**Background**

A rental firm hires out robot cells by the week to small factories for handling, machine tending and welding. It needs a floor-standing six-axis industrial robot arm. Units move from site to site, are taught by people new to robots and run two shifts a day. Hirers drive axes into their end stops, and repairs are done where the arm stands.

**Goals**

- Carry 20 kg at a reach of 1.78 m from the base axis to the wrist centre, with 400 N on the tool flange when the load is sped up.
- Carry 10 kg with its centre 250 mm in front of the flange.
- Turn at 150 degrees a second or more on the three large axes, and 420 on the three wrist axes.
- Repeat a taught point within 0.1 mm.
- Serve work anywhere round the base, with no blind sector.
- Enter a machine through a 200 mm square opening, 600 mm deep.
- Survive an overrun at teaching speed. Whatever it damages must be renewable from outside.
- Let a motor be changed on site with the main harness left in place, and let the axis zeros be found again without a measuring machine.

**Constraints**

- 300 arms a year.
- Mass up to 250 kg, for a small shop crane.
- IP54, among coolant splash and weld dust.
- Floor plinth: four M16 bolts on a 300 mm square.
- Tool flange: ISO 9409-1-50-4-M6.
- The firm's cabinets drive six 220 V servo motors with 24 V brakes. Their cables end in heavy-duty plugs, size 16B for power and 10B for encoders. A 6 mm air line must reach the elbow.
- The maker is a machine shop. It has no boring head over 100 mm, and only one mill that takes work about a metre long.

# The design

## What the load asks of each axis

The reach splits into 190 mm from the base axis to the shoulder, a 755 mm upper arm, and a forearm of 820 mm with a 150 mm offset: 190 + 755 + √(820² + 150²) = 1,779 mm. The flange lies 136 mm beyond the wrist centre.

The worst case is the arm stretched level with 20 kg, whose centre I take 75 mm off the flange. On the shoulder the payload alone asks 196 N × 1.80 m = 353 N m. Totals with the arm's own weight are estimates. Speeding up at 1 g doubles the standing torque.

| Axis | Standing, N m | At 1 g, N m | Drive rated / peak, N m | Speed, °/s |
|---|---|---|---|---|
| J1 base | 0 | 390 for the payload, about as much again for the arm | 1000 / 2500 | 150 |
| J2 shoulder | 840 | 1680 | 1000 / 2500 | 150 |
| J3 elbow | 300 | 600 | 412 / 1030 | 180 |
| J4 forearm roll | 43 | 86 | 68 / 190 | 430 |
| J5 wrist bend | 43 | 86 | 44 / 96 | 420 |
| J6 flange | 15 (load 75 mm off axis) | 30 | 29 / 56 | 450 |

J5 is the tight axis. The long gripper asks 98 N × 0.386 m = 38 N m of it, plus about 2 for the head.

## Where the motors go

| Choice | Taken | Rejected, and why |
|---|---|---|
| J3 drive | Motor at the elbow. Its 8.5 kg adds 63 N m to J2, which has room | Motor at the shoulder with a parallel link: more bearings, and the link limits the elbow's swing |
| J1 to J3 gearing | Two-stage cycloidal reducers | Planetary sets: 3 arc minutes of backlash is 1.6 mm at 1.78 m |
| J4 motor | Beside the axis, on a belt to a hollow reducer | Motor on the axis: it blocks the way for the wrist's four leads |
| J5 and J6 motors | In the wrist. Their 2.9 kg adds about 17 N m to J3 | Motors behind the elbow with nested shafts: these need more gears, whose play adds to the error at the flange |
| Links beyond the shoulder | Aluminium | Iron is 2.7 times as dense. J2's spare 160 N m is used up by 22 kg at the elbow, and iron links exceed that by estimate |

J1 and J2 each have the same 3 kW motor and the same 150:1 reducer. The motor gives 9.55 × 150 × 0.8 = 1,146 N m, so the reducer's 1,000 N m governs. At 4,500 rpm the axis could turn at 180°/s. J3 has a 1.5 kW motor and 100:1. All three use the same 20-tooth pinion. The reducers' own main bearings carry the links.

J4's crossed-roller bearing is good for 580 N m. The payload asks 400 N × 0.844 m = 338 N m. The 17 kg ahead of it (an estimate), placed no further out than 0.65 m and doubled for 1 g, adds at most 217.

## A wrist that fits through the door

Both wrist motors lie across the housing, one from each side, and each drives a belt under a side cover. The wrist is 159 mm across its covers. That needs short motors, 105 mm long with a 22 mm shaft. A 30 mm shaft would end 82 mm from the middle, outside the cover's face at 79 mm.

J5's reducer sits in one prong and carries the head; a ball bearing steadies the other side. J6 takes its drive through that second side: belt, shaft, mitre gears, then a reducer behind the flange. Bending J5 therefore turns J6's input, and the controller corrects this. With both axes at 420°/s, J6's motor needs 5,670 of its 6,000 rpm.

## A full turn without winding up the cables

J1's motor stands on the axis, so the harness goes round it. Twelve leads and the air line lie in a 38 mm hose that rolls round the pedestal at 150 mm radius. A 30 mm hose crosses the shoulder and another the elbow.

A fixed 16 mm stop meeting another at 202 mm radius would take about 9° out of the circle. Instead, a groove under the swivel drags a loose dog 10° each way along a slot in the base. The stop then comes at about ±182°, past the working ±180°.

## Stops that give before the reducers do

On J2 and J3 a steel block meets a polyurethane buffer in an aluminium cup. After 5 mm of squeeze it lands on the cup's rim. J2's peak torque puts 2,500 N m / 0.138 m = 18.1 kN on a 117 mm² rim, or 155 MPa if it bears all round. The rim yields at about 28 kN, below the 36 kN that matches the reducer's momentary 5,000 N m. J1's dog squeezes its buffer by 4 mm and lands on iron. J4's stop is a steel bar on the elbow housing, which reaches over the joint and meets a steel block on the forearm tube's flange at ±171°. Both stand in milled slots outside, held by one screw each, because a pin behind the hub can't be renewed without taking the forearm off. J4's peak puts 190 N m / 0.076 m = 2.5 kN on them. That bends the 14 mm square bar to about 230 MPa, where C45 yields at 340, and presses about 120 MPa on its aluminium slot, which yields at about 165. A hardened pin in a groove behind the hub waits a degree further on, in case the bar is left off. J5 and J6 pass no cable and have no stop.

## Pieces and how they are made

At 300 a year, sand patterns suit the hollow links, whose closed boxes need cores.

| Pieces | Material | Process and what it asks |
|---|---|---|
| Base | Cast iron | Sand cast, milled; draft on the walls |
| Swivel, J1 flange | Ductile iron | Sand cast; milled, turned |
| Upper arm, elbow, forearm tube, wrist housing, head, wrist covers, connector box | A356-T6 | Sand cast, machined; mostly 4 to 10 mm walls, 1 to 3° draft |
| Forearm hub, sleeve, seal ring, nose cap, buffer cups | 6061-T6 | Turned |
| Trunnion, J6 shaft, tool flange | C45 | Turned; the bearing journals and the shaft's seal track ground |
| Stop blocks, J4's stop bar, dog; stop lid | C45; 6061-T6 | Milled |
| Input pinions | 16MnCr5 | Hobbed, case-hardened, ground |
| Motor plates, panel, access plate | S235 | Laser cut |
| Hub covers, elbow lid, plug plate | 5052-H32 | Laser cut |
| Gaskets, lead inserts | NBR | Laser cut |
| Battery board | FR4 | Etched |

The upper arm is 969 mm long, so it goes on the long mill, with both reducer seats cut in one clamping. Seats over 100 mm are milled on a circular path. Motors, reducers, belts, mitre gears, bearings, seals, hose fittings and connectors are bought.

## Repair where it stands

J1's and J2's leads unplug at the motors. The other four motors plug in behind the elbow's lid, on four M17 and four M12 connectors. A wrist motor comes out with its own leads, once the forearm is unbolted from its hub to free the grommet round them, and the main harness stays. Loops in the connector box let the panel come out and give access to J1's grease plug.

Each axis has a pair of 4 mm reamed seats for a mastering pin or a two-pin gauge. Diamond pins clock twelve of the screwed joints, while spigots centre them. With the hole's tolerance they have up to ±0.026 mm of play, which is 0.075° at J6's 20 mm radius, the smallest.

## Assembly

1. J1's reducer goes on the base, then the swivel, J1's motor, the dog and its lid.
2. The upper arm, with the J2 and J3 reducers fitted, is hung on the swivel; J2's motor follows.
3. The elbow goes on, then J3's motor, J4's reducer, belt and motor, the seal ring and the hub.
4. The forearm and wrist are built on the bench and bolted to the hub; J4's stop bar and block follow.
5. The harness is drawn in from the connector box, hose flanges close round it, and the covers go on.

## Check against the brief

| Target | Verdict |
|---|---|
| 20 kg at 1.78 m, 400 N | Not shown yet: the torques pass by estimate, but J5's by only 43 of 44 N m, so head and forearm are to be weighed first; a heavier head needs a larger J5 reducer. J5 allows 20 kg only within 75 mm of the flange and near its axis. J4's bearing sees up to 555 of its 580 N m; the bearings of the other five reducers are to be tested |
| 10 kg at 250 mm | Met: the load's 38 N m leaves 6 of J5's 44 for the head, three times its estimate |
| Speeds | Met: 150 and 420°/s at the slowest axes |
| 0.1 mm repeatability | To be tested |
| No blind sector | Met: ±180° |
| 200 mm opening, 600 mm deep | Met: 159 mm wide, about 730 mm from the flange with the wrist straight |
| Teaching overrun | Missed at J5, to be tested at J1 to J4. The cup overhangs rounded edges on lug and block, so the rim's real stress is above 155 MPa. J5 has no stop, so an overrun can swing a gripper into the wrist. It needs one screwed on outside and set to suit the gripper; its strength, and the swing it costs, are to be worked out |
| Renewal from outside | Met at J1 to J3, whose stop parts come off from outside. J4's bar and block do too, and bear its peak of 190 N m, but no buffer softens their blow. Its force is to be worked out, as it may bruise their slots in the elbow housing and the tube, which can't be renewed from outside |
| Motor change, zeros | Met; the brakes are in the motors, so before one is unbolted the gripper must come off and the shop crane must hold the arm |
| Two shifts | To be tested; standing torques stay below the ratings by estimate, J5's by 1 N m, and the reducers' life is to be worked out |
| 250 kg | Estimated at 215 kg, to be weighed |
| IP54 | To be tested; the swivel's well is open and drains through a weep hole |
| Floor, flange, cabinet, air | Met: four M16 holes on a 300 mm square, the ISO flange's 50 mm circle of four M6, 16B and 10B inlets, and a 6 mm air fitting on the elbow's lid. About 2 kN m of tilting puts 4.7 kN on one floor bolt when the arm reaches out over a corner; an M16 of class 8.8 bears about 90 |

The stops do not absorb a loaded crash at full speed. The controller is set to brake each axis within its working range, ahead of them, and after such a crash the stop parts are renewed and the reducer is checked. In case that braking fails, the stops of J1 to J3 must be enlarged until they halt 20 kg at full speed; the room this takes is to be worked out.

J5's stop and the larger stops of J1 to J3 are not in the model that follows yet; they must be made, and all stops tested at the loads and speeds named, before its release.

design.py (build123d, millimetres) builds the pieces and their assembly, and ends with product, the parts list, where each made piece names the folder of its shop programs. Its other words: bodies: what moves as one, the first standing still; joins: how the copies of a body hold; joints: a tree, each at 0 in the pose drawn; stops: copies that meet at the end of a range; couples: gears, screws, belts and cables; followers: pushed along until they touch; cables: drawn only; order: each copy with the way it comes from, and how far; show: about six seconds of the product at work; stands: false if it is held, hung or bolted down; mounted: what a wall, door or bench holds; pushed: stays until it is moved on; yearly: how many are made in a year; spec: the ratings, loads, sizes and flows of such a product; drives: what moves each axis; tools: tool points with their payload. Part 1 of 4:

FILE: design.py
"""Six-axis industrial robot arm, 20 kg at 1.78 m. It reaches toward -x; its large motors point toward -y."""
import math
from functools import cache
from typing import NamedTuple

from build123d import *


# ---------------------------------------------------------------- axes and pose
SHOULDER_X, SHOULDER_Z = -190, 500
UPPER_ARM, ELBOW_OFFSET, FOREARM, HAND = 755, 150, 820, 136
LEAN, RISE = 36.5, 24  # upper arm back from upright; forearm up from level
J2_FORWARD, J2_BACK, J3_DOWN, J3_UP = 140, 60, 85, 150  # from an upright arm, and from a forearm square to it
J1_SWING, J4_SWING, J5_SWING, J6_SWING, J5_POSE = 180, 170, 150, 360, 90

ARM = Pos(SHOULDER_X, 0, SHOULDER_Z) * Rot(0, LEAN, 0)  # z runs up the arm
ELBOW = Pos((ARM * Pos(0, 0, UPPER_ARM)).position) * Rot(0, RISE, 0)  # -x runs along the forearm
WRIST = ELBOW * Pos(-FOREARM, 0, ELBOW_OFFSET)  # the flange looks along -z

# ---------------------------------------------------------------- shop sizes
FIT, LEAD_IN, DRAFT, DRILL_POINT, JIG_POINT = 0.04, 0.5, 1, 140, 118
PITCH = {3: 0.5, 4: 0.7, 5: 0.8, 6: 1, 8: 1.25, 10: 1.5, 12: 1.75}
TAP_DRILL = {3: 2.5, 4: 3.3, 5: 4.2, 6: 5, 8: 6.8, 10: 8.5, 12: 10.2}
CLEARANCE = {3: 3.4, 4: 4.5, 5: 5.5, 6: 6.6, 8: 9, 10: 11}
SCREW_HEAD = {3: (5.5, 2.5), 4: (7, 3), 5: (8.5, 4), 6: (10, 5), 8: (13, 6), 10: (16, 8)}  # across, key
COUNTERBORE = {3: 6, 4: 7.5, 5: 10, 6: 11, 8: 14, 10: 17.5}
DOWEL, SMALL_DOWEL = (6, 16, 10), (4, 8, 5)  # diameter, length, how deep it is pressed in
DOWEL_TIGHT, DOWEL_LAND, DOWEL_RELIEF = 0.01, 0.8, 30  # they are diamond pins: the m6 shank's oversize, the width of the head's two lands, the angle of its flanks
GASKET, GASKET_FITTED = 1, 0.85


def polar(r, degrees):
    return r * math.cos(math.radians(degrees)), r * math.sin(math.radians(degrees))


def ring(d, count, start=0):
    return [polar(d / 2, start + 360 * k / count) for k in range(count)]


def grid(w, h):
    return [(w / 2, h / 2), (-w / 2, h / 2), (-w / 2, -h / 2), (w / 2, -h / 2)]


def up(z, x=0, y=0):
    return Plane((x, y, z), (1, 0, 0), (0, 0, 1))


def down(z, x=0, y=0):
    return Plane((x, y, z), (1, 0, 0), (0, 0, -1))


def near(y, x=0, z=0):
    return Plane((x, y, z), (1, 0, 0), (0, -1, 0))


def far(y, x=0, z=0):
    return Plane((x, y, z), (1, 0, 0), (0, 1, 0))


def rear(x, y=0, z=0):
    return Plane((x, y, z), (0, 1, 0), (1, 0, 0))


def front(x, y=0, z=0):
    return Plane((x, y, z), (0, 1, 0), (-1, 0, 0))


class Holes(NamedTuple):
    """A pattern of holes that go into face. kind: drill, tap, ream, or gauge (reamed in a jig, right to the drill's point); sink: the depth of a counterbore of diameter head."""
    face: Plane
    spots: list
    d: float
    depth: float
    kind: str = "drill"
    blind: bool = False
    head: float = 0
    sink: float = 0

    @property
    def drilled(self):
        """How deep the drill cuts its full diameter."""
        return self.depth + self.blind * (2 * PITCH[self.d] if self.kind == "tap" else 1 if self.kind == "ream" else 0)

    @property
    def drill_d(self):
        return TAP_DRILL[self.d] if self.kind == "tap" else self.d if self.kind == "drill" else round(self.d - 0.2, 1)

    def at(self, place):
        return self._replace(face=Plane(place * self.face.location))

    def places(self, z=0):
        return [self.face.location * Pos(x, y, z) for x, y in self.spots]

    def threads(self):
        return [{"male": False, "d": self.d, "pitch": PITCH[self.d], "from": tuple(a.position), "to": tuple(b.position)} for a, b in zip(self.places(), self.places(-self.depth))]


def zero_seat(face, through=0):
    """One of an axis's two reamed seats, which a 4 mm mastering pin or two-pin gauge enters in one position only."""
    return Holes(face, [(0, 0)], 4, through or 6, "gauge", not through)


class Pin(NamedTuple):
    """The diamond pin that clocks a screwed joint: pressed into the piece behind face, and a sliding fit in the other.
    The joint's spigot alone centres it, so the pin is set with its lands along the circle and its relief toward the axis."""
    face: Plane
    spot: tuple
    size: tuple = DOWEL

    def at(self, place):
        return self._replace(face=Plane(place * self.face.location))

    @property
    def tight(self):
        return Holes(self.face, [self.spot], self.size[0], self.size[2], "ream", True)

    @property
    def sliding(self):
        d, length, sunk = self.size
        return Holes(Plane(self.face.location * down(0, *self.spot).location), [(0, 0)], d, length - sunk + 1, "ream", True)

    @property
    def place(self):
        return self.tight.places(-self.size[2])[0] * Rot(0, 0, math.degrees(math.atan2(self.spot[1], self.spot[0])))


class Bolts(NamedTuple):
    """A screwed joint. face is the joint face and looks toward the heads, which bear grip above it."""
    face: Plane
    spots: list
    size: float
    length: float
    grip: float

    def at(self, place):
        return self._replace(face=Plane(place * self.face.location))

    def tapped(self, through=0):
        return Holes(self.face, self.spots, self.size, through or math.ceil(self.length - self.grip + 1.5 * PITCH[self.size]), "tap", not through)

    def clear(self, sink=0):
        return Holes(self.face.offset(self.grip + sink), self.spots, CLEARANCE[self.size], self.grip + sink, head=COUNTERBORE[self.size] * bool(sink), sink=sink)

    def heads(self, frame=Location()):
        return [frame * self.face.location * Pos(x, y, self.grip) for x, y in self.spots]

    def pin(self, angle=0):
        """A dowel on the screws' circle."""
        return Pin(self.face, polar(math.hypot(*self.spots[0]), angle))


class Seat(NamedTuple):
    """A stepped bore in face: (diameter, depth) from the widest step down. Those named in fits have a lead-in."""
    face: Plane
    steps: list
    fits: tuple = ()

    def at(self, place):
        return self._replace(face=Plane(place * self.face.location))

    @property
    def line(self):
        """Its wall as (radius, depth) points, from the mouth down."""
        points, top = [], 0
        for d, depth in self.steps:
            lead = LEAD_IN * (d in self.fits)
            points += [(d / 2 + lead, top)] + [(d / 2, top + lead)] * bool(lead) + [(d / 2, depth)]
            top = depth
        return points


# ---------------------------------------------------------------- drives of J1 to J3; z runs from the motor's flange into the reducer
SERVO, SERVO_CORNER, SERVO_BODY, SERVO_FLANGE = 130, 11, 125, 14
SERVO_SPIGOT, SERVO_SHAFT, SERVO_SHAFT_END = 110, 22, 55  # 130 mm servo flange: spigot 110, four M8 on 145
SERVO_CAP, SERVO_CAP_END = 86, 163
ENCODER_PLUG, POWER_PLUG = (93, -144, 33), (112, -90, 30)  # reach, z, diameter
SERVO_BOLTS = Bolts(down(0), ring(145, 4, 45), 8, 30, SERVO_FLANGE)
GEAR_MODULE, PINION_TEETH = 1, 20
PINION_START, PINION_SLEEVE, PINION_SLEEVE_END, PINION_NECK, PINION_GEAR = 8, 34, 62, 17, (94, 110)
KEY, KEY_TOP, KEY_SPAN = 6, 13.5, (12, 38)  # DIN 6885 key 6 x 6
PINION_BOLT = Bolts(up(SERVO_SHAFT_END), [(0, 0)], 6, 70, PINION_GEAR[1] - SERVO_SHAFT_END)
CASE_SEAT, CASE_END, POCKET_FLOOR = 82, 104, 122


class Cycloid(NamedTuple):
    """A two-stage cycloidal reducer: diameters, the z of its faces, the teeth of its three crank gears and the pins of its ring."""
    output: float
    body: float
    flange: float
    seal: float
    skirt: float
    output_z: float
    flange_z: float
    teeth: int
    ring_pins: int
    output_bolts: Bolts
    case_bolts: Bolts
    case_dowel: tuple

    @property
    def output_pin(self):
        return self.output_bolts.pin()

    @property
    def case_pin(self):
        return self.case_bolts.pin()._replace(size=self.case_dowel)

    @property
    def cranks(self):
        return ring(GEAR_MODULE * (PINION_TEETH + self.teeth), 3)

    @property
    def ratio(self):
        return self.ring_pins * self.teeth / PINION_TEETH

    @property
    def seal_z(self):
        return self.output_z + 10, self.flange_z - 10

    def output_seat(self, mouth):
        return Seat(up(mouth), [(self.skirt, mouth - self.seal_z[1]), (self.seal, mouth - self.output_z - 6), (self.output, mouth - self.output_z)], (self.seal, self.output))

    @property
    def case_seat(self):
        return Seat(down(CASE_SEAT), [(self.body, CASE_END + 2 - CASE_SEAT)], (self.body,))


LARGE = Cycloid(160, 176, 208, 200, 214, 28, 60, 60, 50, Bolts(down(28), ring(138, 8, 22.5), 10, 35, 17), Bolts(down(CASE_SEAT), ring(192, 12, 15), 8, 40, 22), DOWEL)  # size 100
SMALL = Cycloid(118, 133, 159, 152, 166, 36, 64, 50, 40, Bolts(down(36), ring(88, 9, 20), 8, 35, 21), Bolts(down(CASE_SEAT), ring(146, 12, 15), 6, 30, 18), SMALL_DOWEL)  # size 42
SERVO_SEAT = Seat(down(0), [(SERVO_SPIGOT, 6)], (SERVO_SPIGOT,))
PINION_WAY, GREASE_PLUG = 56, 10
OUTPUT_RINGS, WASHER = ((100, 2), (151, 1.5)), (8.4, 16, 1.6)  # inside and outside a large carrier's screws; under the small carrier's

J1_MOTOR_Z, J2_MOTOR_Y, J3_MOTOR_Y = 250, -22, -44
J1_DRIVE = down(J1_MOTOR_Z).location
J2_DRIVE = far(J2_MOTOR_Y, SHOULDER_X, SHOULDER_Z).location
J3_DRIVE = far(J3_MOTOR_Y).location  # in the elbow
J2_IN_ARM, J3_IN_ARM = far(J2_MOTOR_Y).location, far(J3_MOTOR_Y, 0, UPPER_ARM).location

# ---------------------------------------------------------------- harness: two leads for each motor, and an air line; those of J3 to J6 have a plug break in the elbow
LEADS = {"J1 power": 10, "J2 power": 10, "J3 power": 9, "J4 power": 7, "J5 power": 6, "J6 power": 6,
         "J1 encoder": 7, "J2 encoder": 7, "J3 encoder": 7, "J4 encoder": 5, "J5 encoder": 5, "J6 encoder": 5, "air": 6}  # diameters
PORT_LANES, WRIST_LANE, EARTH_LEAD = {"power": 9, "encoder": -9}, 4.5, 4  # where a motor's leads pass a grommet; the wrist's four lie round the J4 axis
CABLE_GRIP, GROMMET_GRIP = 0.3, 1.2  # holes are so much under their cables, and grommets so much over their seats
PORT, DECK_WAY, GROMMET_RIM, GROMMET_LONG = 34, 40, 2, 10  # the deck's port passes the J2 motor's plugs
HOSE_FLANGE, HOSE_COLLAR, HOSE_GRIP, HOSE_WALL, HOSE_BEND, BEND_FLANGE = 10, 20, 12, 3.5, 42, 84
INSERT, INSERT_Z, INSERT_GRIP, SPREAD, SLIT = 6, 2, 0.6, 1.25, 0.15  # the slit rubber disc in each flange; in it the lanes lie further apart than in the hose


class Hose(NamedTuple):
    """A corrugated hose, which guides the leads across a joint. At each end two half flanges close round it, and round a slit insert that grips each lead.
    flange: long, wide; way: the hole in the wall, which passes the hose and the leads' plugs."""
    d: float
    flange: tuple
    way: float
    lanes: dict

    @property
    def bolts(self):
        return Bolts(up(0), ring(self.flange[0] - 16, 2), 6, 20, HOSE_FLANGE)

    @property
    def insert(self):
        return self.d + 8

    @property
    def insert_lanes(self):
        return {lead: (SPREAD * u, SPREAD * v) for lead, (u, v) in self.lanes.items()}


BASE_HOSE = Hose(38, (86, 58), 46, {"J1 power": (-1.5, 11), "J2 power": (-1.5, -11), "J1 encoder": (8, 10), "J2 encoder": (8, -10), "J3 power": (-4.5, 0), "J3 encoder": (-10.5, 7), "J4 power": (-10.5, -7),
                                    "J4 encoder": (9, 0), "J5 power": (3.5, 3.5), "J6 power": (3.5, -3.5), "J5 encoder": (13, 5), "J6 encoder": (13, -5), "air": (-13.5, 0)})
ARM_HOSE = Hose(30, (72, 46), 36, {"J3 power": (1, 0), "J3 encoder": (-5.5, 7), "J4 power": (-5.5, -7), "J4 encoder": (10, 0),
                                   "J5 power": (2, 9), "J6 power": (2, -9), "J5 encoder": (8, 6), "J6 encoder": (8, -6), "air": (-9.5, 0)})
BEND_BOLTS = ARM_HOSE.bolts._replace(spots=ring(BEND_FLANGE - 18, 2, 90))
LOOP_R, LOOP_Z, LOOP_START, LOOP_TURN, LOOP_END = 150, (36, 190), -50, -165, -10  # J1's hose rolls between the base's floor and the swivel's ceiling

# ---------------------------------------------------------------- base
FOOT, FOOT_THICK, ANCHOR_PITCH, ANCHOR_ROOM = 350, 20, 300, 25
DRUM_R, CONE_R, DRUM_BORE_R, BASE_FLOOR, PEDESTAL_R = 184, 214, 172, 16, 108
BASE_TOP = J1_MOTOR_Z - CASE_SEAT
DRUM_SEAL_R, DRUM_GROOVE, SEAL_TRACK = 178, (6, 3), (186, 1.5)  # groove: wide, deep; the track in the swivel: radius, depth
NECK_END, NECK_WIDE, NECK_TOP, NECK_WAY = 242, 190, 138, (150, 84, 72)  # way: wide, high, middle
ANCHORS = Holes(up(FOOT_THICK), grid(ANCHOR_PITCH, ANCHOR_PITCH), 18, FOOT_THICK, head=32, sink=2)  # four M16 floor bolts
BASE_DOWELS = Holes(down(0), [(-160, 0), (160, 0)], 12, 10, "ream", True)
FOOT_THREADS = [Holes(side(way * FOOT / 2, 0, 38), [(-91, 0), (91, 0)], 12, 14, "tap", True) for side, way in ((near, -1), (far, 1))]
BASE_WEB = J1_MOTOR_Z - POCKET_FLOOR - 12, J1_MOTOR_Z - POCKET_FLOOR
BASE_FIXTURE = Holes(up(BASE_WEB[1]), [(0, 50), (0, -50)], GREASE_PLUG, 12, "tap")  # they hold the casting for milling and are then plugged for good
PORT_Z, PORT_R = 100, 74  # J1's grease goes in behind the connector panel, and out at the J1 flange
BASE_PORT = Holes(rear(PEDESTAL_R, 0, PORT_Z), [(0, 0)], GREASE_PLUG, 12, "tap", True)
BASE_PASSAGES = [Holes(BASE_PORT.face, [(0, 0)], BASE_PORT.drill_d, PEDESTAL_R - PORT_R + 5, blind=True), Holes(up(BASE_WEB[1], PORT_R), [(0, 0)], 6, BASE_WEB[1] - PORT_Z, blind=True)]
BASE_DRAIN, BASE_SUMP = Holes(far(DRUM_R + 4, 0, BASE_FLOOR + 1.5), [(0, 0)], 10, 17, "tap"), (20, 24, 5)  # it drains a sump in the floor of the harness's room
# J1's stop: the end of a groove under the swivel's rim drags a dog along a slot in the base, so that the swing can pass a full turn.
# The dog meets a buffer on a ledge at the slot's end, squeezes it by a quarter, and then lands on the iron under the ledge
DOG_R, DOG_WIDE, DOG_HIGH, DOG_SUNK, DOG_PLAY, DOG_BOSS = 202, 16, 32.5, 20, 0.2, (196, 54)  # the boss: radius, wide
DOG_ANGLE, DOG_HALF, DOG_TRAVEL, DOG_GROOVE = 13.5, 3, 10, (174.5, 18, 11)  # degrees; the groove: half its angle, wide, deep
DOG_LEDGE, DOG_STROKE = 11, 4
DOG_SLOT = DOG_HALF + DOG_TRAVEL + 2 * math.degrees(math.asin(DOG_WIDE / 2 / DOG_R))
DOG_SLOTS = (DOG_SLOT, DOG_LEDGE), (DOG_HALF + DOG_TRAVEL + math.degrees(DOG_STROKE / DOG_R), DOG_SUNK)  # half angle and depth of each level
DOG_THREAD = Holes(up(DOG_HIGH), [(0, 0)], 5, 8, "tap", True)  # a screw in it lifts the dog out
J1_ZERO = polar(DOG_R, -18)
BASE_ZERO = zero_seat(up(NECK_TOP, *J1_ZERO))
BOX_END, BOX_WIDE, BOX_Z, BOX_WALL, PANEL_THICK = 320, 280, (12, 134), 6, 4
BOX_MIDDLE, BOX_HIGH = sum(BOX_Z) / 2, BOX_Z[1] - BOX_Z[0]
BOX_BOLTS = Bolts(rear(NECK_END, 0, BOX_MIDDLE), grid(170, 70), 8, 25, 8)
BOX, BOX_RIM = Pos(GASKET_FITTED, 0, 0), rear(BOX_END, 0, BOX_MIDDLE).location
PANEL = BOX * BOX_RIM * Pos(0, 0, GASKET_FITTED)
PANEL_BOLTS = Bolts(up(0), [(x, y) for x in (-130, -60, 60, 130) for y in (-52, 52)], 5, 12, PANEL_THICK)
BOX_OUTLET, BOX_WAY, BOX_FLOOR = front(NECK_END, 0, 60), (140, 24, 10), 10  # the hose's flange; the slot before the grease plug
INLETS = {"power": (-26, 86), "encoder": (38, 65)}  # place and length of the cut-outs for heavy-duty housings 16B and 10B, which can't be mixed up
INLET_WIDE, INLET_LEVERS, INLET_DEEP = 35, 57, 16


def inlet_bolts(x, long):
    return Bolts(up(PANEL_THICK, x), grid(32, {86: 103, 65: 83}[long]), 4, 8, 4)


INLET_BOLTS = inlet_bolts(0, INLETS["power"][1])._replace(spots=[(x + u, v) for x, long in INLETS.values() for u, v in inlet_bolts(x, long).spots])
AIR_AT, EARTH_AT, BULKHEAD = (80, 30), (100, -20), 14
LUG, LUG_REACH, LUG_RISE = 0.8, 21, 5.5  # ring terminals: thickness, end and height of the barrel
EARTH_BOLT, EARTH_NUT = Bolts(down(0, *EARTH_AT), [(0, 0)], 6, 20, LUG), 5.2  # from inside; the site's earth goes between its two nuts
EARTH_HOLE = Holes(up(PANEL_THICK), [EARTH_AT], CLEARANCE[EARTH_BOLT.size], PANEL_THICK)
LOCK_WASHER = 5.3, 10, 0.6  # serrated, between each earth lug and its casting, whose face is machined and left bare there
BOND = Bolts(up(0), [(0, 0)], 5, 10, LOCK_WASHER[2] + LUG)
BASE_EARTH, BASE_EARTH_BOSS = BOND.at(rear(NECK_END, 56, PORT_Z).location), (36, 32, 20)  # in a corner of the neck, behind the box's slot
BOX_EARTH = BOND.at(rear(NECK_END + BOX_FLOOR - 1, 58, BOX_OUTLET.origin.Z).location)
# The service loops in the box, which let the panel come 160 mm out and lie aside: for each lead the side, radius and depth under the panel of its loop, and its place across the connector
BOX_LOOPS = {"J1 power": (-1, 40, 49, 7), "J2 power": (-1, 30, 48, 7), "J3 power": (-1, 40, 39, -7), "J4 power": (-1, 30, 38, -7), "J5 power": (-1, 21, 46, 5), "J6 power": (-1, 21, 39, -5),
             "J1 encoder": (1, 29, 56, -10), "J2 encoder": (1, 21, 56, -10), "J3 encoder": (1, 29, 48, 0), "J4 encoder": (1, 21, 48, 0), "J5 encoder": (1, 29, 41, 10), "J6 encoder": (1, 21, 41, 10), "air": (1, 30, 33, 0)}
LOOP_MIDDLES = {-1: -82, 1: 98}
BOARD, BOARD_THICK, BOARD_AT, BOARD_HOLES, STANDOFF = (70, 76), 1.6, (-91, 0), grid(61, 67), 8
BOARD_PLUG, CELLS_Y = (18, -22), (19, -1)
CELL_PEGS = Holes(up(BOARD_THICK), [(way * 23.25, y + way * -6) for y in CELLS_Y for way in (1, -1)], 2.64, BOARD_THICK)  # of the two AA holders

# ---------------------------------------------------------------- swivel
RIM_R, RIM_Z, LEDGE_Z, REAR_Z, DECK_Z, SWIVEL_WALL = 219, (170, 192), 232, 272, 354, 12
FLAT_Y, SLANT_X, SWIVEL_CEILING = 118, (84, 140), 212
RING_R, RING_Y, BOSS_R, UPRIGHT_Y = 117, (-14, 57), 87, 44
WELL = (-72.5, 74)  # the opening in the deck, which runs on to the rear wall: from x, half width
SLAB_X, SLAB_Y, SLAB_Z = (-186, -134), -126, 329
PLATE, PLATE_CORNER, PLATE_THICK, PLATE_Y, PLATE_AT = (132, 108), 18, 8, -127, (-44, 300)
ACCESS = near(PLATE_Y, *PLATE_AT).location
ACCESS_WAY, ACCESS_BOLTS = (84, 66), Bolts(up(0), grid(100, 80), 5, 12, 3)
FLANGE_BOSS, FLANGE_PILOT, FLANGE_D, FLANGE_Z = 174, 216, 250, (18, 44, 56)  # the J1 flange
FLANGE_BOLTS = Bolts(up(FLANGE_Z[1]), ring(234, 12), 8, 25, FLANGE_Z[2] - FLANGE_Z[1])
FLANGE_PIN = FLANGE_BOLTS.pin(45)
J1_FILL = Holes(down(FLANGE_Z[0]), [polar(94, 45)], GREASE_PLUG, 16, "tap")
J2_FILL = Holes(down(RING_Y[0] - J2_MOTOR_Y), [polar(94, 102), polar(94, 253)], GREASE_PLUG, 26, "tap")  # above the motor and under it
INLET_RISE = 10  # J1's hose enters the open well through a raised, milled seat with a gasket
FLOOR_INLET = Plane(Rot(0, 0, LOOP_END) * Pos(LOOP_R - 4, 0, LEDGE_Z + INLET_RISE) * Rot(0, 0, 90))
DOG_WINDOW, STOP_LID = (DOG_HALF + 1, DOG_GROOVE[1], RIM_Z[1] - RIM_Z[0]), (23, 74)  # dog and buffers come out through the rim, when J1 is turned over them
STOP_LID_R, STOP_LID_CORNER, STOP_LID_SUNK = DOG_R - 0.5, 8, DOG_WINDOW[2] - DOG_GROOVE[2]
STOP_HATCH, STOP_LID_BOLTS = Rot(0, 0, DOG_ANGLE) * Pos(STOP_LID_R, 0, RIM_Z[1]), Bolts(up(0), [(-1.5, -30), (-1.5, 30)], 4, 10, 2)
SWIVEL_OUTLET = Plane(Pos(84, 0, 282) * Rot(0, 55, 0) * far(FLAT_Y + 4).location)
DECK_PORT = Plane((-104, -84, DECK_Z), (0, -1, 0), (0, 0, 1))
GUARD_Y = WELL[1] + 14
UPRIGHT_POCKET = [(-186, 286), (-202, 322), (-254, 388), (-190, 440), (-90, 450), (-86, DECK_Z), (-186, DECK_Z)]
RING_BLOCK = (-13, 5, 10, 142)  # on top of the ring: x from, x to, y to, height over the axis
SHOULDER, J2_ZERO = Pos(SHOULDER_X, 0, SHOULDER_Z), Rot(0, 100, 0)
SWIVEL_ZEROS = zero_seat(up(RIM_Z[1], *J1_ZERO), RIM_Z[1] - RIM_Z[0] - DOG_GROOVE[2]), zero_seat(up(RING_R, 0, 50)).at(SHOULDER * J2_ZERO)

# ---------------------------------------------------------------- stops of J2 and J3: a block in a pocket of the upper arm meets a buffer on a cast lug
STOP_BLOCK, STOP_CORNER, STOP_PLAY, STOP_PAD = (40, 30), 4, 0.1, (60, 42)
STOP_FACE_Y, STOP_PAD_Y, STOP_SEAT_Y, LUG_Y = 47, 72, 78, 69
J2_STOP_ANGLE, J2_STOP_R, J3_STOP_R, J3_ZERO_Y = -25, 139, 122, 63
STOP_BOLTS = Bolts(up(0), [(-10, 0), (10, 0)], 8, 40, 22)
# Each buffer stands in an aluminium cup. The block squeezes it by 5 mm and then lands on the cup's rim, which bears the drive's peak torque (18.1 kN on 117 mm2 at J2, 8.5 kN on 69 mm2 at J3).
# In a crash the cup crushes, at about 28 and 16 kN, before the reducer's momentary limit (5000 and 2060 N m) is reached
BUFFER, BUFFER_Y, BUFFER_STUD, STUD_RELIEF = (16, 18), 58, (6, 10), (4.6, 3)
CUP, CUP_HIGH, CUP_FLOOR, CUP_BORES = 23, 15, 2, {"J2": 19.5, "J3": 21}


class Stop(NamedTuple):
    """The block, at radius r from the joint, touches the buffer when it stands at angle (from +z toward +x) and moves that way."""
    joint: Location
    angle: float
    way: int
    r: float

    @property
    def frame(self):
        return self.joint * Rot(0, self.angle, 0)

    @property
    def flank(self):
        return STOP_BLOCK[0] / 2 + CUP_FLOOR + BUFFER[1]

    @property
    def thread(self):
        """In the lug's face, which leans by its draft."""
        face = Plane(self.frame * Pos(self.way * self.flank, BUFFER_Y, self.r - 1) * Rot(0, 0, -self.way * DRAFT) * Rot(0, -self.way * 90, 0))
        return Bolts(face, [(0, 0)], *BUFFER_STUD, 0).tapped()


J2_STOPS = [Stop(SHOULDER, J2_STOP_ANGLE + way * (swing + 1), way, J2_STOP_R) for way, swing in ((1, J2_BACK), (-1, J2_FORWARD))]
J3_STOPS = [Stop(Location(), 180 + way * (swing + 0.5), way, J3_STOP_R) for way, swing in ((1, J3_DOWN), (-1, J3_UP))]

# ---------------------------------------------------------------- upper arm
HUB_R, TOP_HUB_R, WAIST, WAIST_Z, ARM_WALL = 120, 94, 66, 470, 8
ARM_SEAM_Y, ARM_NEAR_Y, ARM_FAR_Y, ARM_PARTING = J2_MOTOR_Y + CASE_SEAT, (84, 74), (153, 138), 112  # at J2, at J3
HUB_COVERS = [(far(158), 200, 168, 110), (far(143, 0, UPPER_ARM), 154, 122, 88)]  # face, diameter, opening, y of its floor
HUB_BOLTS = [Bolts(face, ring(d - 16, 6), 5, 12, 2) for face, d, *_ in HUB_COVERS]
COVER_THICK, ARM_WAY, ARM_PORT_Y, ARM_PORT_Z = 2, 50, 154, (230, 550)  # the harness enters and leaves by two round holes, so that the box stays closed
ARM_PORTS = [Plane((0, ARM_PORT_Y, z), (0, 0, way), (0, 1, 0)) for z, way in zip(ARM_PORT_Z, (-1, 1))]
ARM_PORT_THREADS = [BEND_BOLTS.at(port.location).tapped(22) for port in ARM_PORTS]
EARTH_BOSS = 20  # inside the near wall, under the lower hole
ARM_EARTH = BOND.at(far(98, 0, ARM_PORT_Z[0] - 10).location)
ARM_STOPS = [Rot(0, J2_STOP_ANGLE, 0) * near(STOP_SEAT_Y, 0, J2_STOP_R).location, near(STOP_SEAT_Y, 0, UPPER_ARM - J3_STOP_R).location]
ARM_ZERO = zero_seat(up(HUB_R - 0.6, 0, 70)).at(J2_ZERO)
ARM_DRAINS = [Holes(far(floor, 0, face.origin.Z), [(0, 36)], GREASE_PLUG, 10, "tap") for face, _, _, floor in HUB_COVERS]

# ---------------------------------------------------------------- small servo and belts; z runs from the motor's flange along its shaft
MINI, MINI_FLANGE, MINI_SPIGOT, MINI_SHAFT = 60, 8, 50, 14  # 60 mm servo flange: spigot 50, four holes on 70
J4_MINI, WRIST_MINI = (118, 30), (105, 22)  # lengths of body and shaft; the wrist's two are short ones, which lie across its housing
MINI_BOLTS = Bolts(down(0), ring(70, 4, 45), 4, 12, MINI_FLANGE)
MINI_KEY, MINI_PLUG, MINI_PLUG_Y, MINI_PLUG_Z = (5, 9), (11, 20, 9), 6.5, 21  # key: wide, top; two plugs: wide, long, high, and their place from the motor's end
BELT_PITCH, BELT_LINE, BELT_BACK, BELT_WIDE, GROOVE = 5, 0.57, 1.7, 9, (1.6, 2.2, 0.5)  # HTD 5M; the groove's radius, depth and tip radius
PULLEY_LONG, PULLEY_RIM, PULLEY_TEETH, J4_TEETH = 16, 3, 24, 40
INPUT_SHAFT, INPUT_KEY, INPUT_KEY_LONG, J4_KEY, SET_SCREW = 10, (3, 6.2), 10, (5, 24.5), 4  # DIN 6885 keys: wide, top


def pulley_z(motor):
    """Where the pulley begins on a small motor's shaft."""
    return motor[1] - PULLEY_LONG - 1


def pulley_r(teeth):
    return teeth * BELT_PITCH / math.tau - BELT_LINE


class Wave(NamedTuple):
    """A strain-wave unit with its own output bearing; z runs from the output face toward the input. case and shaft: (diameter, z of its end); seal: bore, cord and z of the O-ring round its case.
    pin is pressed into the piece that the output carries, and slides in the output, so that no press force crosses the bearing."""
    output: float
    start: float
    case: list
    shaft: list
    bore: float
    ratio: int
    output_bolts: Bolts
    case_bolts: Bolts
    pin: Pin
    seal: tuple = ()


BEVEL_SHIM = (10.1, 16, 0.5)  # chosen at assembly to set the mitre gears' mesh
J4_WAVE = Wave(104, 5, [(142, 19), (112, 52)], [(54, 62), (45, 78)], 36, 50,
               Bolts(down(0), ring(70, 8, 22.5), 8, 25, 12), Bolts(down(19), ring(128, 12, 15), 5, 20, 9), Pin(up(0), (35, 0)))  # size 32
# J5's screws pass right through the head, outside the gears' room, and leave a gap for the J6 unit: 8 x 9 kN on a circle of 54 hold 194 N m at a friction of 0.1, against the brake's 120.
J5_WAVE = Wave(66, 7, [(74, 28), (86, 34), (62, 37)], [(13, 38), (INPUT_SHAFT, 55)], 0, 80,
               Bolts(down(0), ring(54, 10, -36)[:8], 5, 55, 48), Bolts(up(28), ring(80, 16, 11.25), 3, 12, 6), Pin(up(0), (0, -27)), (70.5, 2, 24.5))  # round a short-cup size 25 gear set, 85 x 17
J5_OUTPUT_RING, J5_WASHER = (40, 2), (5.3, 10, 1)  # the output's face closes the gears' room
J6_WAVE = Wave(50, 8.5, [(71, 14), (60, 34), (26, 60)], [(14, 69 - BEVEL_SHIM[2]), (INPUT_SHAFT, 83)], 0, 80,
               Bolts(down(0), ring(41, 8, 22.5), 4, 40, 34), Bolts(down(14), ring(65, 8, 22.5), 3, 12, 5.5), Pin(up(0), (20, 0), SMALL_DOWEL), (56.5, 2, 24))  # round a size 17 gear set, whose circular spline is 60

# ---------------------------------------------------------------- elbow
BARREL_R, BARREL_Y, RECESS_R, WEB_Y = 100, (-50, 58), 88, 44
HOUSING_R, HOUSING_X, HOUSING_WALL, NEAR_FLAT, FAR_FLAT_X = 75, (-177, 132), 10, -66, -20
GEARBOX_X, GEARBOX_Y, GEARBOX_HIGH, BELT_WAY, GEARBOX_WALL = (-150, -101), -140, 92, 56, 8
J4_MOTOR_Y, J4_PLATE_THICK, J4_OUTPUT_X = -104, 5, -187
J4_UNIT = rear(J4_OUTPUT_X, 0, ELBOW_OFFSET).location
J4_MOTOR = front(GEARBOX_X[1] + GASKET_FITTED + J4_PLATE_THICK, J4_MOTOR_Y, ELBOW_OFFSET).location
J4_PLATE, J4_OPENING = (72, GEARBOX_HIGH), (58, BELT_WAY)  # the plate covers the opening wherever the belt's tension puts it
J4_PLATE_BOLTS = Bolts(down(J4_PLATE_THICK + GASKET_FITTED), grid(32, 76), 5, 16, J4_PLATE_THICK + GASKET_FITTED)
BELT_GAUGE = Holes(up(ELBOW_OFFSET + GEARBOX_HIGH / 2 + 1.5, -116, -76), [(0, 0)], GREASE_PLUG, (GEARBOX_HIGH - BELT_WAY) / 2 + 1.5, "tap")  # over the belt, for the tension gauge
J4_SEAT = Seat(front(HOUSING_X[0], 0, ELBOW_OFFSET), [(J4_WAVE.case[0][0] + 0.4, 9), (J4_WAVE.case[1][0], 29)], (J4_WAVE.case[1][0],))
J4_STOP_R, STOP_PIN, STOP_PIN_SUNK, J4_GROOVE = 64, (8, 36), 15, (171.5, 9, 6)  # the pin passes the reducer's flange into a groove of the hub: half its angle, wide, deep
J4_FIXED_STOP = Holes(J4_SEAT.face.offset(-J4_SEAT.steps[0][1]), [(0, J4_STOP_R)], STOP_PIN[0] - 0.02, STOP_PIN_SUNK, "ream", True)  # a press-fit reamer
# J4's outer stop: a bar in a slotted pad on the housing's far side reaches over the seal ring, and meets a block on the tube's flange a degree before the pin would stop the hub
J4_BAR, J4_BAR_BOLT = (96, 14, 14), Bolts(up(0), [(17, 0)], 6, 25, 14)  # long, wide, high
J4_BAR_PAD, J4_BAR_PAD_AT = (48, 34, 4), (24, 0)  # long, wide, and its height beside the bar
J4_BAR_SEAT = far(HOUSING_R + 1, -175, ELBOW_OFFSET).location
J4_LUG, J4_LUG_X, J3_RIB = (32, 26), -159, (22, 12)  # under the housing and under the barrel
ELBOW_ZEROS = zero_seat(down(-BARREL_R - 4, 0, J3_ZERO_Y), 8), zero_seat(down(ELBOW_OFFSET - HOUSING_R - J4_LUG[1] / 2, J4_LUG_X))
CHEEK_PORT = near(BARREL_Y[0], -87, 68)
ELBOW_INLET, J4_PORT = far(80, -80, ELBOW_OFFSET), Plane((56, NEAR_FLAT, 142), (0, 0, 1), (0, -1, 0))
ELBOW_FIXTURE = [Holes(near(-16, J4_LUG_X, 68), [(-8, 0), (8, 0)], 5, 32), Holes(near(BARREL_Y[0]), [(89, 60), (77, 75)], 9, WEB_Y - 0.5 - BARREL_Y[0])]  # they hold the casting for milling
ELBOW_LID = rear(HOUSING_X[1], 0, ELBOW_OFFSET).location
LID_THICK, LID_BOLTS = 3, Bolts(up(0), [*[polar(HOUSING_R - 5, angle) for angle in (72, 140, 220, 288)], (WEB_Y - 5, 0)], 4, 12, 3)
LID_AIR_AT = (-24, 46)


class Coupler(NamedTuple):
    """A keyed round connector of the plug break: its column on the plate, its thread, and diameter and length of socket, ring nut and plug."""
    y: float
    thread: float
    socket: tuple
    nut: tuple
    plug: tuple


COUPLERS, COUPLER_NOSE, COUPLER_GRIP = {"power": Coupler(20, 17, (20, 18), (23, 4), (21, 34)), "encoder": Coupler(-4, 12, (15, 16), (17, 3), (15, 34))}, 16, 8
PLUG_ROWS, PLUG_PLATE_Y, PLUG_PLATE_THICK, PLUG_RIB = {"J3": -39, "J4": -13, "J6": 13, "J5": 39}, (-15, 32), 3, (16, 20, 24)
PLUG_PLATE, PLUG_BOLTS = rear(50, 0, ELBOW_OFFSET).location, Bolts(up(0), [(8, -56), (8, 56)], 4, 10, PLUG_PLATE_THICK)  # on two cast ribs behind the lid
J3_FILL = Holes(down(0), [(0, 75)], GREASE_PLUG, 12, "tap", True)  # 10 from the motor's flank, for the grease gun
J3_PASSAGE = Holes(down(0), [(0, 73.3)], 5, SMALL.output_z + 6)  # it opens inside the seal

# ---------------------------------------------------------------- forearm; z runs forward from the hub's rear face
COLLAR, HUB_X, HUB_THICK, HUB_SPIGOT, TUBE_FLANGE = 150, -184, 22, 88, 19
FOREARM_HUB = front(HUB_X, 0, ELBOW_OFFSET).location
TUBE_ROOT, TUBE_TIP, TUBE_WALL, TUBE_END, TUBE_SPIGOT, TUBE_WAY, TUBE_DISC = 104, 91, 7, 216, 78, 40, 10
COLLAR_BOLTS = Bolts(up(HUB_THICK), ring(128, 12, 15), 5, 25, 15)
TUBE_BOLTS = Bolts(down(TUBE_END + 4), ring(58, 6), 6, 25, TUBE_DISC + 4)
COLLAR_PIN, TUBE_PIN = COLLAR_BOLTS.pin(), TUBE_BOLTS.pin(30)
TUBE_ZERO = zero_seat(far(COLLAR / 2, 0, HUB_THICK + TUBE_FLANGE / 2))
J4_BLOCK, J4_BLOCK_BOLT = (10, 18, 19), Bolts(up(0), [(0, 0)], 5, 30, 19)  # of J4's outer stop: wide, long, high; it stands 8 deep in a slot across the flange's rim
J4_BLOCK_SEAT = front(8 - COLLAR / 2, 0, HUB_THICK + TUBE_FLANGE / 2).location
TUBE_PAD, TUBE_RIB = (20, 28, 18), (17, 4, 2)  # under the tube: the pad on its flange (wide, deep, long), and the rib that runs on from it (wide, high at root and tip)
# A ring on the J4 reducer's flange shrouds hub and stop pin; the hub shows as a dark line in front of it. In it an X-ring runs on the hard-anodised hub
HUB_D, SEAL_RING_LONG, X_RING, X_GROOVE = 140, 25, (139.4, 2.62), (144.8, 14.5, 17.5)  # AS568-161; its groove: diameter, from, to
SLEEVE, SLEEVE_BORE, SLEEVE_RIM, SLEEVE_LONG = 34, 30, 42, 102

# ---------------------------------------------------------------- wrist; x runs back from the wrist centre
WRIST_R, WRIST_Y, GAP_Y, GAP_END, COVER_SPAN = 51, 52, 39, 143, 276
NECK_Y, NECK_TAPER, WRIST_END = 45, 382, FOREARM + HUB_X - TUBE_END
WINDOW, WRIST_WALL = (154, 306, 32), 7  # from x, to x, half height
COVER_R, COVER_LIP, COVER_HIGH, COVER_WALL, COVER_ROUND = 48.5, 8, 26.5, 4, 16
COVER_SPOTS = [(x, side * (WRIST_R - 8)) for x in (40, 138, 236) for side in (-1, 1)] + [(4 - WRIST_R, 0), (COVER_SPAN + WRIST_R - 4, 0)]
COVER_BOLTS = Bolts(up(-GASKET_FITTED), COVER_SPOTS, 4, 16, COVER_LIP + GASKET_FITTED)
COVERS = [near(-WRIST_Y - GASKET_FITTED).location, far(WRIST_Y + GASKET_FITTED).location]
J5_MOTOR_X, J6_MOTOR_X, MOTOR_PLATE_THICK, TENSION = 190, 265, 4, 2
J5_MOTOR, J6_MOTOR = far(WRIST_Y, J5_MOTOR_X).location, near(-WRIST_Y, J6_MOTOR_X).location
MOTOR_PLATE_BOLTS = Bolts(up(0), grid(24, 73), 4, 12, MOTOR_PLATE_THICK)
J5_OUTPUT_Y, J6_OUTPUT_Z = 18, -92
J5_UNIT, J6_UNIT = far(J5_OUTPUT_Y).location, up(J6_OUTPUT_Z).location
J5_SEAT = Seat(far(WRIST_Y), [(J5_WAVE.case[1][0] + 0.4, 6), (J5_WAVE.case[0][0], 14)], (J5_WAVE.case[0][0],))
SIDE_BEARING, SHAFT_BEARING = (50, 65, 7), (10, 22, 6)  # 6810 and 6900
SIDE_BORE, SHAFT_BORE = SIDE_BEARING[1] + 0.03, SHAFT_BEARING[1] + 0.03  # the outer rings slide in with retaining compound, so that no press force crosses the balls
SIDE_JOURNAL, SHAFT_JOURNAL = SIDE_BEARING[0] + 0.005, SHAFT_BEARING[0] + 0.005  # k5, ground
BEARING_SEAT = Seat(near(-WRIST_Y), [(SIDE_BORE, 14)], (SIDE_BORE,))  # right through, and bored in line with the J5 seat: the reducer alone locates the head
TUBE_SEAT = Seat(rear(WRIST_END), [(TUBE_SPIGOT, 4)], (TUBE_SPIGOT,))
HEAD_R, HEAD_Y, NOSE_R, NOSE_Z, CAP_R, CAP_Z = 50, 37.5, 44, -89, 34, (-96, -112)
HEAD_J5_SEAT = Seat(far(HEAD_Y), [(J5_WAVE.case[0][0] + 3, HEAD_Y - J5_OUTPUT_Y - J5_WAVE.start + 1), (J5_WAVE.output, HEAD_Y - J5_OUTPUT_Y)], (J5_WAVE.output,))
HEAD_BORE = Seat(near(-HEAD_Y), [(36, HEAD_Y + J5_OUTPUT_Y)], (36,))
HEAD_J6_SEAT = Seat(down(NOSE_Z), [(71.2, 11), (60, 33), (28, 78)], (71.2, 60))
J5_OUTPUT_HOLES = J5_WAVE.output_bolts._replace(grip=J5_WAVE.output_bolts.grip - J5_WASHER[2]).clear(HEAD_Y + J5_OUTPUT_Y - J5_WAVE.output_bolts.grip + J5_WASHER[2])._replace(head=J5_WASHER[1] + 1).at(J5_UNIT)
HEAD_PLUG = 6  # the mitre gears' grease goes in at the crown, and out at the front
HEAD_PORTS = [Holes(face, [(0, 0)], HEAD_PLUG, 9, "tap", True) for face in (up(HEAD_R), front(-NOSE_R, 0, -51))]
HEAD_PASSAGES = [Holes(port.face, [(0, 0)], port.drill_d, 34) for port in HEAD_PORTS]
WRIST_ZERO, TOOL_ZERO = zero_seat(up(WRIST_R, 0, -45)), zero_seat(rear(33, 0, -120))  # J5 is mastered pointing down
HEAD_ZEROS = zero_seat(up(HEAD_R, 0, -28)), zero_seat(rear(NOSE_R, 0, -70))
TRUNNION_Y, TRUNNION_RIM = (25, 49, 56), 55  # inner end, rim, outer end
TRUNNION_RING, TRUNNION_GROOVE = (32.5, 2), (33, 31, 34)  # the O-ring that closes the gears' room; its groove: diameter, from, to
SHAFT_SEAL, SPACER = (12, 20, 5), (10.1, 13, 1.5)  # the seal runs on the shaft itself, between the two bearings; the spacer lies between the first and the gear's shim
TRUNNION_BOLTS = Bolts(up(HEAD_Y), ring(43, 5, 90), 3, 25, TRUNNION_Y[2] - HEAD_Y - 3)
NEAR_AXIS = near(0).location
CAP_BOLTS = Bolts(down(NOSE_Z), ring(79, 4, 45), 3, 10, 4)
FLANGE_SEAL = (50, 60, 6)
BEVEL_MODULE, BEVEL_TEETH, BEVEL_FACE, BEVEL_HUB, BEVEL_BACK, BEVEL_SCREW_Z = 1.25, 20, 6, 20, 23, 19
TOOL_RIM, TOOL_D, TOOL_STEP, TOOL_RECESS = 66, 63, 8, (31.5, 6)  # ISO 9409-1-50-4-M6
TOOL_THREADS = Holes(down(-HAND), ring(50, 4, 45), 6, 10, "tap", True)
TOOL_DOWEL = Holes(down(-HAND), [(25, 0)], 6, 8, "ream", True)


# ================================================================ sketches and features
def outline(points, on=Plane.XY, corner=0):
    with BuildSketch(on) as sketch:
        Polygon(*points, align=None)
        if corner:
            fillet(sketch.vertices(), corner)
    return sketch.sketch


def plate(w, h, on=Plane.XY, corner=0, at=(0, 0)):
    with BuildSketch(on) as sketch:
        with Locations(at):
            RectangleRounded(w, h, corner) if corner else Rectangle(w, h)
    return sketch.sketch


def oval(span, r, on=Plane.XY):
    """Two half circles, the first about the origin and the second at x = span."""
    with BuildSketch(on) as sketch:
        with Locations((span / 2, 0)):
            SlotCenterToCenter(span, 2 * r)
    return sketch.sketch


def arc_slot(r, middle, half, wide, on):
    """A round-ended slot along radius r, whose end centres lie half degrees to each side of middle."""
    with BuildSketch(on) as sketch:
        with BuildLine():
            for way in (1, -1):
                end = middle + way * half
                ThreePointArc(*[polar(r + way * wide / 2, middle + k * half) for k in (-1, 0, 1)])
                ThreePointArc(polar(r - wide / 2, end), Vector(polar(r, end)) + Vector(polar(wide / 2, end + way * 90)), polar(r + wide / 2, end))
        make_face()
    return sketch.sketch


def push(sketch, on, amount, taper=0, mode=Mode.ADD):
    """Extrudes a sketch that lies in plane on, along that plane's z."""
    extrude(sketch, abs(amount), dir=on.z_dir * math.copysign(1, amount), taper=taper, mode=mode)


def block(w, h, on, amount, corner=0, at=(0, 0), taper=0, mode=Mode.ADD):
    push(plate(w, h, on, corner, at), on, amount, taper, mode)


def prism(points, on, amount, corner=0, taper=0, mode=Mode.ADD):
    push(outline(points, on, corner), on, amount, taper, mode)


def turn(profile, on=Plane.XY, mode=Mode.ADD):
    """Revolves (radius, z) points about the plane's z; a third number rounds that corner."""
    with BuildSketch(Plane(on.origin, on.x_dir, -on.y_dir)) as section:
        Polygon(*[p[:2] for p in profile], align=None)
        for r, z, radius in (p for p in profile if len(p) > 2):
            fillet(section.vertices().sort_by_distance((r, z, 0))[0], radius)
    revolve(section.sketch, Axis(on.origin, on.z_dir), mode=mode)


def boss(d, on, amount, taper=0, mode=Mode.ADD):
    turn([(0, 0), (d / 2, 0), (d / 2 - abs(amount) * math.tan(math.radians(taper)), amount), (0, amount)], on, mode)


def tube(inner, outer, z0, z1, on=Plane.XY, mode=Mode.ADD):
    turn([(inner / 2, z0), (outer / 2, z0), (outer / 2, z1), (inner / 2, z1)], on, mode)


def stepped(start, steps):
    """The outer line of a round piece from (diameter, z of its end) steps."""
    return [p for (d, z), z0 in zip(steps, [start] + [s[1] for s in steps]) for p in ((d / 2, z0), (d / 2, z))]


def spigot(d, root, tip, play=FIT):
    """The line of a spigot for a bore of diameter d, from its root to its tip."""
    r = (d - play) / 2
    return [(r, root), (r, tip - math.copysign(LEAD_IN, tip - root)), (r - LEAD_IN, tip)]


def closed(line):
    """The half section of a round piece with that outer line."""
    return [(0, line[0][1]), *line, (0, line[-1][1])]


def sink(seat):
    turn(closed([(r, -depth) for r, depth in seat.line]), seat.face, Mode.SUBTRACT)

def drill(*patterns):
    for holes in patterns:
        r, core, point = holes.d / 2, holes.drill_d / 2, JIG_POINT if holes.kind == "gauge" else DRILL_POINT
        profile = [(0, 0)] + ([(holes.head / 2, 0), (holes.head / 2, -holes.sink), (r, -holes.sink)] if holes.sink else [(r, 0)]) + [(r, -holes.depth)]
        if holes.blind:
            profile += [(core, -holes.depth), (core, -holes.drilled)] * (core < r) + [(0, -holes.drilled - core / math.tan(math.radians(point / 2)))]
        else:
            profile.append((0, -holes.depth))
        with BuildPart(mode=Mode.PRIVATE) as tool:
            turn(profile)
        with Locations(*holes.places()):
            add(tool.part, mode=Mode.SUBTRACT)


def flat_at(part, axis, value):
    """The plane faces square to an axis at that place."""
    return part.faces().filter_by(axis).filter_by_position(axis, value - 0.01, value + 0.01)


def involute_gear(teeth, on, backlash=0.06):
    """The outline of a spur gear with a tooth on +x."""
    pitch, angle = GEAR_MODULE * teeth / 2, math.radians(20)
    base, tip, root = pitch * math.cos(angle), pitch + GEAR_MODULE, pitch - 1.25 * GEAR_MODULE
    unwound = lambda r: math.tan(a := math.acos(min(base / r, 1))) - a
    half = lambda r: math.degrees((math.pi * GEAR_MODULE / 2 - backlash) / (2 * pitch) + unwound(pitch) - unwound(r))
    low = max(base, root)
    radii = [low, (low + tip) / 2 - 0.2, tip]
    with BuildSketch(on) as sketch:
        with BuildLine():
            for k in range(teeth):
                a, step = 360 * k / teeth, 360 / teeth
                for way in (-1, 1):
                    ThreePointArc(*[polar(r, a + way * half(r)) for r in radii])
                    if low > root:
                        Line(polar(root, a + way * half(low)), polar(low, a + way * half(low)))
                ThreePointArc(polar(tip, a - half(tip)), polar(tip, a), polar(tip, a + half(tip)))
                ThreePointArc(polar(root, a + half(low)), polar(root, a + step / 2), polar(root, a + step - half(low)))
        make_face()
    return sketch.sketch


def stop_lug(stop, root, hub_y, hub_r):
    """The lug behind a stop's buffer, from y = root; beyond hub_y it stays outside hub_r, clear of the arm's hub."""
    flank = stop.flank - (BUFFER_Y - root) * math.tan(math.radians(DRAFT))
    with BuildPart() as lug:
        points = [(stop.way * (flank + u), stop.r + v) for u, v in ((0, -70), (44, -70), (16, 11), (0, 11))]
        prism(points[::stop.way], Plane(stop.frame * near(root).location), root - LUG_Y, 4, DRAFT)
        block(2 * stop.r, 2 * math.sqrt(hub_r ** 2 - flank ** 2), Plane(stop.frame * far(hub_y).location), LUG_Y - hub_y, taper=-2 * DRAFT, mode=Mode.SUBTRACT)
    return lug.part


def flange_outline(hose, on, margin=0):
    long, wide = hose.flange
    return oval(long - wide, wide / 2 + margin, Plane(on.location * Pos((wide - long) / 2, 0)))


def hose_pad(on, amount, taper=0):
    """The pad for the flange of an arm's hose."""
    push(flange_outline(ARM_HOSE, on, 3), on, amount, taper)


def slits(lanes, rim):
    """The cuts that open each lead's hole in a rubber disc of that diameter: from an outer hole to the rim, and from an inner one to the nearest outer one."""
    spots = [Vector(spot) for spot in lanes.values()]
    outer = [spot for spot in spots if spot.length > 0.7 * max(other.length for other in spots)]
    return [(spot, spot.normalized() * (rim / 2 + 1) if spot in outer else min(outer, key=lambda other: (other - spot).length)) for spot in spots]


def lane_holes(lanes, z, deep):
    for lead, (x, y) in lanes.items():
        boss(LEADS[lead] - CABLE_GRIP, up(z, x, y), deep, mode=Mode.SUBTRACT)


def cut_slits(lanes, rim, z, deep):
    for a, b in slits(lanes, rim):
        block((b - a).length, SLIT, Plane((a + b) / 2 + Vector(0, 0, z), b - a, (0, 0, 1)), deep, mode=Mode.SUBTRACT)


# ================================================================ lead inserts
def lead_insert(hose, slit=True):
    with BuildPart() as insert:
        boss(hose.insert, up(0), INSERT)
        lane_holes(hose.insert_lanes, 0, INSERT)
        if slit:
            cut_slits(hose.insert_lanes, hose.insert, 0, INSERT)
    return insert.part


def make_base_lead_insert():
    return lead_insert(BASE_HOSE)


def make_arm_lead_insert():
    return lead_insert(ARM_HOSE)


# ================================================================ base
@cache
def base_body(neck_end=NECK_END):
    with BuildPart() as body:
        turn([(0, 0), (CONE_R + 0.4, 0), (CONE_R, FOOT_THICK), (DRUM_R, BASE_TOP - 4), (DRUM_R - 0.1, BASE_TOP), (0, BASE_TOP)])
        block(FOOT, FOOT, up(0), BASE_TOP, taper=DRAFT, mode=Mode.INTERSECT)
        for x, y in ANCHORS.spots:
            turn([(0, FOOT_THICK), (ANCHOR_ROOM, FOOT_THICK, 4), (ANCHOR_ROOM + 3, BASE_TOP), (0, BASE_TOP)], up(0, x, y), Mode.SUBTRACT)
        block(FOOT, FOOT, up(0), FOOT_THICK, 6, taper=DRAFT)
        turn([(0, 0), (DRUM_R + 3.2, 0), (DRUM_R + 0.2, BASE_TOP), (0, BASE_TOP)])
        block(neck_end - 100, NECK_WIDE + 4, up(0), NECK_TOP, at=((neck_end + 100) / 2, 0), taper=DRAFT)
        fillet(flat_at(body, Axis.Z, NECK_TOP).edges().filter_by(Axis.X), 8)
        push(arc_slot(DOG_BOSS[0], DOG_ANGLE, DOG_SLOT, DOG_BOSS[1], up(0)), up(0), BASE_TOP, DRAFT)
    return body.part


@cache
def base_room(top=BASE_TOP, end=NECK_END):
    """The ring in which the harness rolls, and its way out through the neck."""
    with BuildPart() as room:
        turn([(PEDESTAL_R, top), (PEDESTAL_R, BASE_FLOOR, 4), (DRUM_BORE_R, BASE_FLOOR, 4), (DRUM_BORE_R, top)])
        block(*NECK_WAY[:2], rear(130, 0, NECK_WAY[2]), end - 130, 12)
        block(*BASE_SUMP[:2], up(BASE_FLOOR - BASE_SUMP[2], 0, DRUM_BORE_R - 0.5 - BASE_SUMP[1] / 2), 3 * BASE_SUMP[2], 4)
        wide, high, long = BASE_EARTH_BOSS
        block(wide, high, BASE_EARTH.face.offset(-long), long + end - NECK_END, 4, (6, 3), mode=Mode.SUBTRACT)
    return room.part


def base_hollow(bottom=0):
    with BuildPart() as room:
        turn([(0, bottom), (PEDESTAL_R - 14, bottom), (PEDESTAL_R - 16, BASE_WEB[0], 8), (0, BASE_WEB[0])])
        block(60, 32, up(BASE_WEB[0], PORT_R + 14), PORT_Z - 12 - BASE_WEB[0], 10, taper=3 * DRAFT, mode=Mode.SUBTRACT)  # boss of the grease passages
    return room.part


def grease_room(drive, start=CASE_SEAT):
    """The cored pocket behind a reducer's gears."""
    with BuildPart() as room:
        turn([(0, start), (drive.body / 2 - 3, start), (drive.body / 2 - 4, POCKET_FLOOR, 6), (0, POCKET_FLOOR)])
    return room.part


def make_base():
    with BuildPart() as base:
        add(base_body(NECK_END + 10))
        split(bisect_by=front(NECK_END))
        add([base_room(), base_hollow(), grease_room(LARGE).moved(J1_DRIVE)], mode=Mode.SUBTRACT)
        sink(LARGE.case_seat.at(J1_DRIVE))
        tube(2 * DRUM_SEAL_R - DRUM_GROOVE[0], 2 * DRUM_SEAL_R + DRUM_GROOVE[0], BASE_TOP - DRUM_GROOVE[1], BASE_TOP, mode=Mode.SUBTRACT)
        for half, deep in DOG_SLOTS:
            push(arc_slot(DOG_R, DOG_ANGLE, half, DOG_WIDE + DOG_PLAY, up(BASE_TOP)), up(0), -deep, mode=Mode.SUBTRACT)
        drill(LARGE.case_bolts.at(J1_DRIVE).tapped(), LARGE.case_pin.at(J1_DRIVE).tight, ANCHORS, BASE_DOWELS, BASE_FIXTURE, BASE_PORT, *BASE_PASSAGES, BOX_BOLTS.tapped(), *FOOT_THREADS, BASE_ZERO,
              BASE_DRAIN, BASE_EARTH.tapped())
    return base.part


def make_stop_dog():
    with BuildPart() as dog:
        push(arc_slot(DOG_R, 0, DOG_HALF, DOG_WIDE, up(0, -DOG_R)), up(0), DOG_HIGH)
        drill(DOG_THREAD)
    return dog.part


BOX_SPOTFACES = BOX_BOLTS.clear(BOX_FLOOR - BOX_BOLTS.grip)._replace(head=22)
BOX_SEAT, BOX_THREADS = Seat(BOX_OUTLET, [(BASE_HOSE.way, BOX_FLOOR)]), BASE_HOSE.bolts.at(BOX_OUTLET.location).tapped(BOX_FLOOR)
BOX_EARTH_HOLE = BOX_EARTH.tapped(BOX_FLOOR)._replace(face=BOX_EARTH.face.offset(1), head=14, sink=1)


def box_body(stock=0):
    wider = 2 * stock * math.tan(math.radians(DRAFT))
    with BuildPart() as box:
        block(BOX_WIDE + wider, BOX_HIGH + wider, front(BOX_END + stock, 0, BOX_MIDDLE), BOX_END - NECK_END + 2 * stock, 10 + wider / 2, taper=DRAFT)
    return box.part


def box_mouth(on, wider=0):
    with BuildSketch(on) as mouth:
        RectangleRounded(BOX_WIDE - 2 * BOX_WALL + wider, BOX_HIGH - 2 * BOX_WALL + wider, 5)
        with Locations(*[(x + math.copysign(3, x) * (abs(x) > 100), y + math.copysign(3, y)) for x, y in PANEL_BOLTS.spots]):
            RectangleRounded(19, 19, 7, mode=Mode.SUBTRACT)
    return mouth.sketch


def box_room(stock=0):
    on, wider, (w, h, corner) = front(BOX_END + stock, 0, BOX_MIDDLE), 2 * stock * math.tan(math.radians(DRAFT)), BOX_WAY
    with BuildPart() as room:
        push(box_mouth(on, wider), on, BOX_END - NECK_END - BOX_FLOOR + stock, DRAFT)
        block(w - 2 * stock, h - 2 * stock, rear(NECK_END - stock, 0, PORT_Z), 20, corner - stock)
    return room.part


def make_connector_box():
    with BuildPart() as box:
        add(box_body())
        add(box_room(), mode=Mode.SUBTRACT)
        sink(BOX_SEAT)
        drill(BOX_SPOTFACES, BOX_THREADS, BOX_EARTH_HOLE, PANEL_BOLTS.at(BOX_RIM).tapped())
    return box.part


def make_box_gasket():
    with BuildPart() as gasket:
        block(NECK_WIDE - 2, BOX_HIGH - 12, up(0), GASKET, 8)
        block(*NECK_WAY[:2], up(0), GASKET, 12, (0, NECK_WAY[2] - BOX_MIDDLE), mode=Mode.SUBTRACT)
        drill(Holes(up(GASKET), BOX_BOLTS.spots, CLEARANCE[BOX_BOLTS.size], GASKET))
    return gasket.part


def make_panel_gasket():
    with BuildPart() as gasket:
        block(BOX_WIDE, BOX_HIGH, up(0), GASKET, 10)
        push(box_mouth(up(0)), up(0), GASKET, mode=Mode.SUBTRACT)
        drill(Holes(up(GASKET), PANEL_BOLTS.spots, CLEARANCE[PANEL_BOLTS.size], GASKET))
    return gasket.part


STANDOFF_HOLES = Holes(up(PANEL_THICK), [(BOARD_AT[0] + x, BOARD_AT[1] + y) for x, y in BOARD_HOLES], 4.2, PANEL_THICK)
